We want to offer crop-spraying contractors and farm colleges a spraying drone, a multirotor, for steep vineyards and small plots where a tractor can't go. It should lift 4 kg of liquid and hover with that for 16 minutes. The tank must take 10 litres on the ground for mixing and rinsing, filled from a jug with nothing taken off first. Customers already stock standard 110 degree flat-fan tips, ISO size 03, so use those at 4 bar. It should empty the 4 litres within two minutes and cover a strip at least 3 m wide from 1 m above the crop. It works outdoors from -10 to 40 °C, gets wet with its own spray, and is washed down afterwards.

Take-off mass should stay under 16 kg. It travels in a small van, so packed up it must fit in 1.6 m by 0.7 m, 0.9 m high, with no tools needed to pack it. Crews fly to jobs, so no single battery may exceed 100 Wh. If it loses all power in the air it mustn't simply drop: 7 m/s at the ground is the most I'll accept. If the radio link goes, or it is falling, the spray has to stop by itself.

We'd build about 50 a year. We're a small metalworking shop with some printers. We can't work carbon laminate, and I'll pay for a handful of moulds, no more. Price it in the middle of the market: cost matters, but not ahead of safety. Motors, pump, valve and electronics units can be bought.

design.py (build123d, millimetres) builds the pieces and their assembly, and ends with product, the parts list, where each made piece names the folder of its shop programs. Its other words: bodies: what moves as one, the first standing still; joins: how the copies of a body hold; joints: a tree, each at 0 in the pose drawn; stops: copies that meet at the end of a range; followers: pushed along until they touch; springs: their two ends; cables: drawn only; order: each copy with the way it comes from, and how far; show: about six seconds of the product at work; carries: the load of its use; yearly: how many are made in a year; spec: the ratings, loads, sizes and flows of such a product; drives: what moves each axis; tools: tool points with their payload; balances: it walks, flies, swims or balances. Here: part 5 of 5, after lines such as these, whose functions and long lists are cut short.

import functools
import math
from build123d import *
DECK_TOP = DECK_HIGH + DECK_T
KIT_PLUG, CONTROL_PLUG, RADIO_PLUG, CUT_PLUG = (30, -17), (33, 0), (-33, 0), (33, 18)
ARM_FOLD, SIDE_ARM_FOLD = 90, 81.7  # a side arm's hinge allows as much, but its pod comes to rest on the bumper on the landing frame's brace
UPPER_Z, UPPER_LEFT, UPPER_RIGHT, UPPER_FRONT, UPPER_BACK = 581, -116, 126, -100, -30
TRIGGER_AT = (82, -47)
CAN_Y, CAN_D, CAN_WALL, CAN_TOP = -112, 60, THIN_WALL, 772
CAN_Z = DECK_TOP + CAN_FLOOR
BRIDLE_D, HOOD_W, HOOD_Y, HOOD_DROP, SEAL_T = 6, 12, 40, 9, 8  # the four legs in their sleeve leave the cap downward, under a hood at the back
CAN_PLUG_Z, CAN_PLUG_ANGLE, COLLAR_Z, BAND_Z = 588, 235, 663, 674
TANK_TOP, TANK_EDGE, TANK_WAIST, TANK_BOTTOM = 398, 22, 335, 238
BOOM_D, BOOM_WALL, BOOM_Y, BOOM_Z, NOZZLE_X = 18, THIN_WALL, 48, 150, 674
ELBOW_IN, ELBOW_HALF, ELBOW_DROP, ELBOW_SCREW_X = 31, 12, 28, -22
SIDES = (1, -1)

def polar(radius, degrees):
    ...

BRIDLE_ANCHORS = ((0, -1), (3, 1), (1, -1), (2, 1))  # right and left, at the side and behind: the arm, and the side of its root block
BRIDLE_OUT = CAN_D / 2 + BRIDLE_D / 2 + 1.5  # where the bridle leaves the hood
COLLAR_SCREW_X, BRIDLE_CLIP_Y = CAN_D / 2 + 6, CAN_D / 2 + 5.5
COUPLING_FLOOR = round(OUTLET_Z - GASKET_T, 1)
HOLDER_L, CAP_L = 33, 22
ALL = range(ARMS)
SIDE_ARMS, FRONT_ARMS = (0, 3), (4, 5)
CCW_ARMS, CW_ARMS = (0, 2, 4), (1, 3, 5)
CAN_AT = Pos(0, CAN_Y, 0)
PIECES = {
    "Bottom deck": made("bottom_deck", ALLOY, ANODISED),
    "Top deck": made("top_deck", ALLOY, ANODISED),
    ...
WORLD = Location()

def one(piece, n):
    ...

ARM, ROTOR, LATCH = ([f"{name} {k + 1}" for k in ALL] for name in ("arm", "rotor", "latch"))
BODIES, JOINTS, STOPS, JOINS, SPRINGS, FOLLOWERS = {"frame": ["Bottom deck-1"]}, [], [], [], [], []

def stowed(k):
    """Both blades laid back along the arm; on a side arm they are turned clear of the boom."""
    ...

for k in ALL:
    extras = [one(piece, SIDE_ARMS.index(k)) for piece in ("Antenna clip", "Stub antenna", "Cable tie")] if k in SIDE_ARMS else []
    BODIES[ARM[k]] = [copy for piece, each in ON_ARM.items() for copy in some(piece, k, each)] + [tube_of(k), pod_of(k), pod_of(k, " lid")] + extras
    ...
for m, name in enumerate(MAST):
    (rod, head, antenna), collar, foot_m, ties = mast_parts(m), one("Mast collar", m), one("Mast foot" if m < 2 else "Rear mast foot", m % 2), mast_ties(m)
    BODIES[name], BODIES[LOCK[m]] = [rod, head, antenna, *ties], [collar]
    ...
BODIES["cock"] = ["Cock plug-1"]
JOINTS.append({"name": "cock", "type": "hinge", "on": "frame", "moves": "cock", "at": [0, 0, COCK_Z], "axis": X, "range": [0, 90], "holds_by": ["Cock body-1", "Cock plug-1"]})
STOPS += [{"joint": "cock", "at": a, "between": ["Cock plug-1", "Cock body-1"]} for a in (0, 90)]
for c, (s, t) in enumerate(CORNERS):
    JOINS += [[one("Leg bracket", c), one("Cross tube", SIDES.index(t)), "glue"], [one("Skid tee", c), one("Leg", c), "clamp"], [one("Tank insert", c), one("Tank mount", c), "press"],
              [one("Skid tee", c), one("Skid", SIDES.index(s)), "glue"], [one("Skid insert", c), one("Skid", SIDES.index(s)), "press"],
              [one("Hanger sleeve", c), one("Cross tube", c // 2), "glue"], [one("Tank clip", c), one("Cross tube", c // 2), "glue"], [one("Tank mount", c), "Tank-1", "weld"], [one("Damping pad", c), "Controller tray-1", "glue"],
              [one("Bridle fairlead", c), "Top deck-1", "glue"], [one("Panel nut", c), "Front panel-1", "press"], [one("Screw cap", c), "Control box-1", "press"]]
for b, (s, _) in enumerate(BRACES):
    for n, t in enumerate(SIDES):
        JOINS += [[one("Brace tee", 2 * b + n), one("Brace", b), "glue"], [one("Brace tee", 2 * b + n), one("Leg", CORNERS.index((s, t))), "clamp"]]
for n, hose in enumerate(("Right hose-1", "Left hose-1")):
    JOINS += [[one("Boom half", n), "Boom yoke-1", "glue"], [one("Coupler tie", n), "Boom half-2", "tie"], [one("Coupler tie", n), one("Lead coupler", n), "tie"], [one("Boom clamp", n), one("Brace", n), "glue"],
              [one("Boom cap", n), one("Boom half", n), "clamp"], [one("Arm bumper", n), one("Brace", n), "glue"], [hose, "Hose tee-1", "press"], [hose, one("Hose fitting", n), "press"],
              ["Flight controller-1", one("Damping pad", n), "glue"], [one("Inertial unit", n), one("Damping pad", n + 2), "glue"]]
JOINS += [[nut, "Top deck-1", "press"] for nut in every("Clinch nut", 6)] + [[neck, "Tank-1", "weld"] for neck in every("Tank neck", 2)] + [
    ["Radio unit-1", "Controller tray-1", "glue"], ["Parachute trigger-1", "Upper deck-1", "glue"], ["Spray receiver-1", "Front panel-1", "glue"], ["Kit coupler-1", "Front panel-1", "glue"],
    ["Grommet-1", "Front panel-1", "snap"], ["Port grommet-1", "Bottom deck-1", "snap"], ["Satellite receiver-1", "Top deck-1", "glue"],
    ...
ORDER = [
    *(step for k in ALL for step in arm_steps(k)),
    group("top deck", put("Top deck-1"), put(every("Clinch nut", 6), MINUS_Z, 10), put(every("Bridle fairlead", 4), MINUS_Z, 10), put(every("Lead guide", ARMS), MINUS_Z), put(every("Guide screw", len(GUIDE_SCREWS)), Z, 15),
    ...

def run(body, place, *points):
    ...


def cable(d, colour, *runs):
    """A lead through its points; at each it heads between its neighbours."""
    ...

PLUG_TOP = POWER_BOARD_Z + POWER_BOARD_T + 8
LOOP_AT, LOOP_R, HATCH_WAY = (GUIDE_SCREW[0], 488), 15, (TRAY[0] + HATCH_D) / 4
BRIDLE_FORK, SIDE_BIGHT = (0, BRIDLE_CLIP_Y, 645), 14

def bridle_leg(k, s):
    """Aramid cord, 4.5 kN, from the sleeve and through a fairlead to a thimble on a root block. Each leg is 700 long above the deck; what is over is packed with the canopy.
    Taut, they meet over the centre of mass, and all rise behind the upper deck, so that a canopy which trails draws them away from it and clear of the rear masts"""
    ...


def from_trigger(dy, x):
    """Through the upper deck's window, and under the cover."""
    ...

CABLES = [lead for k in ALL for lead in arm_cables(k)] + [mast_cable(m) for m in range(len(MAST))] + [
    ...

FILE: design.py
    cable(1.5, "black", run("frame", WORLD, (44, -141, 433), (43, -144, 418), (36, -149, 402), (14, -151, 388), (-6, -151, 368))),  # the receiver's wire antenna
    cable(2.5, "black", run("frame", CAN_AT, (*polar(38.2, CAN_PLUG_ANGLE), CAN_PLUG_Z), (*polar(46, CAN_PLUG_ANGLE + 3), CAN_PLUG_Z - 4), (-17, -44, 572), (8, -37, 574), (30, -20, 586), (38, 4, 590), (40, 40, 592), (44, 58, 594), (TRIGGER_AT[0] - 29, TRIGGER_AT[1] - CAN_Y, 594))),
    cable(2.5, "black", run("frame", WORLD, (68, -50, UPPER_Z + 26.5), (69, -50, UPPER_Z + 33), (80, -50, UPPER_Z + 37), (91, -50, UPPER_Z + 33), (92, -50, UPPER_Z + 26.5))),  # the trigger's arming loop
    cable(2, "black", run("frame", CAN_AT, *((*polar(r, CAN_PLUG_ANGLE), z) for r, z in ((35, CAN_PLUG_Z - 5), (34, 570), (35, 545), (38, 528), (33, DECK_TOP + 5), (23, DECK_TOP + 5), (18, CAN_Z))))),  # on to the ejector
    cable(2, "black", from_trigger(0, 21), run("frame", WORLD, (21, -36, DECK_TOP + 8), (21, -21, DECK_TOP + 11))),
    cable(2, "red", from_trigger(-3, 27), run("frame", WORLD, (33, -43, 522), (43, -26, 520), (HATCH_WAY, -15, 511), (42, 0, 500), (35, 14, 493), (*CUT_PLUG, PLUG_TOP - 2))),
    cable(BRIDLE_D, "black", run("frame", CAN_AT, (0, 22, CAN_TOP - 6), (0, 24.5, CAN_TOP + 1), (0, 29.5, CAN_TOP + 3.2), (0, BRIDLE_OUT, CAN_TOP - 1.5), (0, BRIDLE_OUT, CAN_TOP - HOOD_DROP), (0, BRIDLE_OUT, CAN_TOP - 18),
                                 (0, BRIDLE_CLIP_Y, BAND_Z), BRIDLE_FORK)),  # the four legs of the bridle in their sleeve
    *(bridle_leg(*anchor) for anchor in BRIDLE_ANCHORS),
]

SPIN = {ROTOR[k]: 1 if k in CCW_ARMS else -1 for k in ALL}
spinning = lambda turns: {rotor: hand * 360 * turns for rotor, hand in SPIN.items()}
FOLDED = {**{name: value + spinning(4).get(name, 0) for k in ALL for name, value in stowed(k).items()}, **{name + ".turn": 90 for name in LATCH}}

product = {
    "name": "Agricultural spraying hexacopter drone",
    "yearly": 50,
    "pieces": PIECES,
    "bodies": BODIES,
    "joins": JOINS,
    "joints": JOINTS,
    "stops": STOPS,
    "springs": SPRINGS,
    "followers": FOLLOWERS,
    "drives": [{"joint": ROTOR[k], "by": [one("Motor stator", k), one("Motor magnet ring", k)], "rated": 0.7, "peak": 1.4, "speed": 32400} for k in ALL],
    "tools": [{"on": "Tank-1", "at": [0, 0, TANK_WAIST], "payload_kg": 4}],
    "carries": [{"on": ["Tank-1"], "newtons": 100}],  # the tank filled to its 10 litres, on the ground
    "balances": True,  # it flies
    "cables": CABLES,
    "order": ORDER,
    "show": [
        {"move": spinning(4), "seconds": 2.5, "steady": True},
        {"move": FOLDED, "seconds": 0.8},
        {"move": {ARM[k]: SIDE_ARM_FOLD if k in SIDE_ARMS else ARM_FOLD for k in ALL}, "seconds": 1},
        {"move": dict.fromkeys(ARM, 0), "seconds": 1},
        {"move": {**dict.fromkeys(FOLDED, 0), **spinning(4)}, "seconds": 0.8},
        {"move": spinning(6), "seconds": 1.2, "steady": True},
    ],
    "spec": {
        "grams": 11500,
        "volts": 44.4, "watts": 2000, "run_hours": 0.27, "rpm": 3900,  # hovering with the payload, and spraying
        "use": "outdoor", "celsius": [-10, 40],
        "flows": [{"of": "water", "bar": 4, "in": [0, 0, COUPLING_FLOOR - 2], "out": [s * NOZZLE_X, BOOM_Y, BOOM_Z - ELBOW_DROP - HOLDER_L - 20], "open": {"cock": 0}, "shut": {"cock": 90}, "bore": 3} for s in SIDES],
    },
}
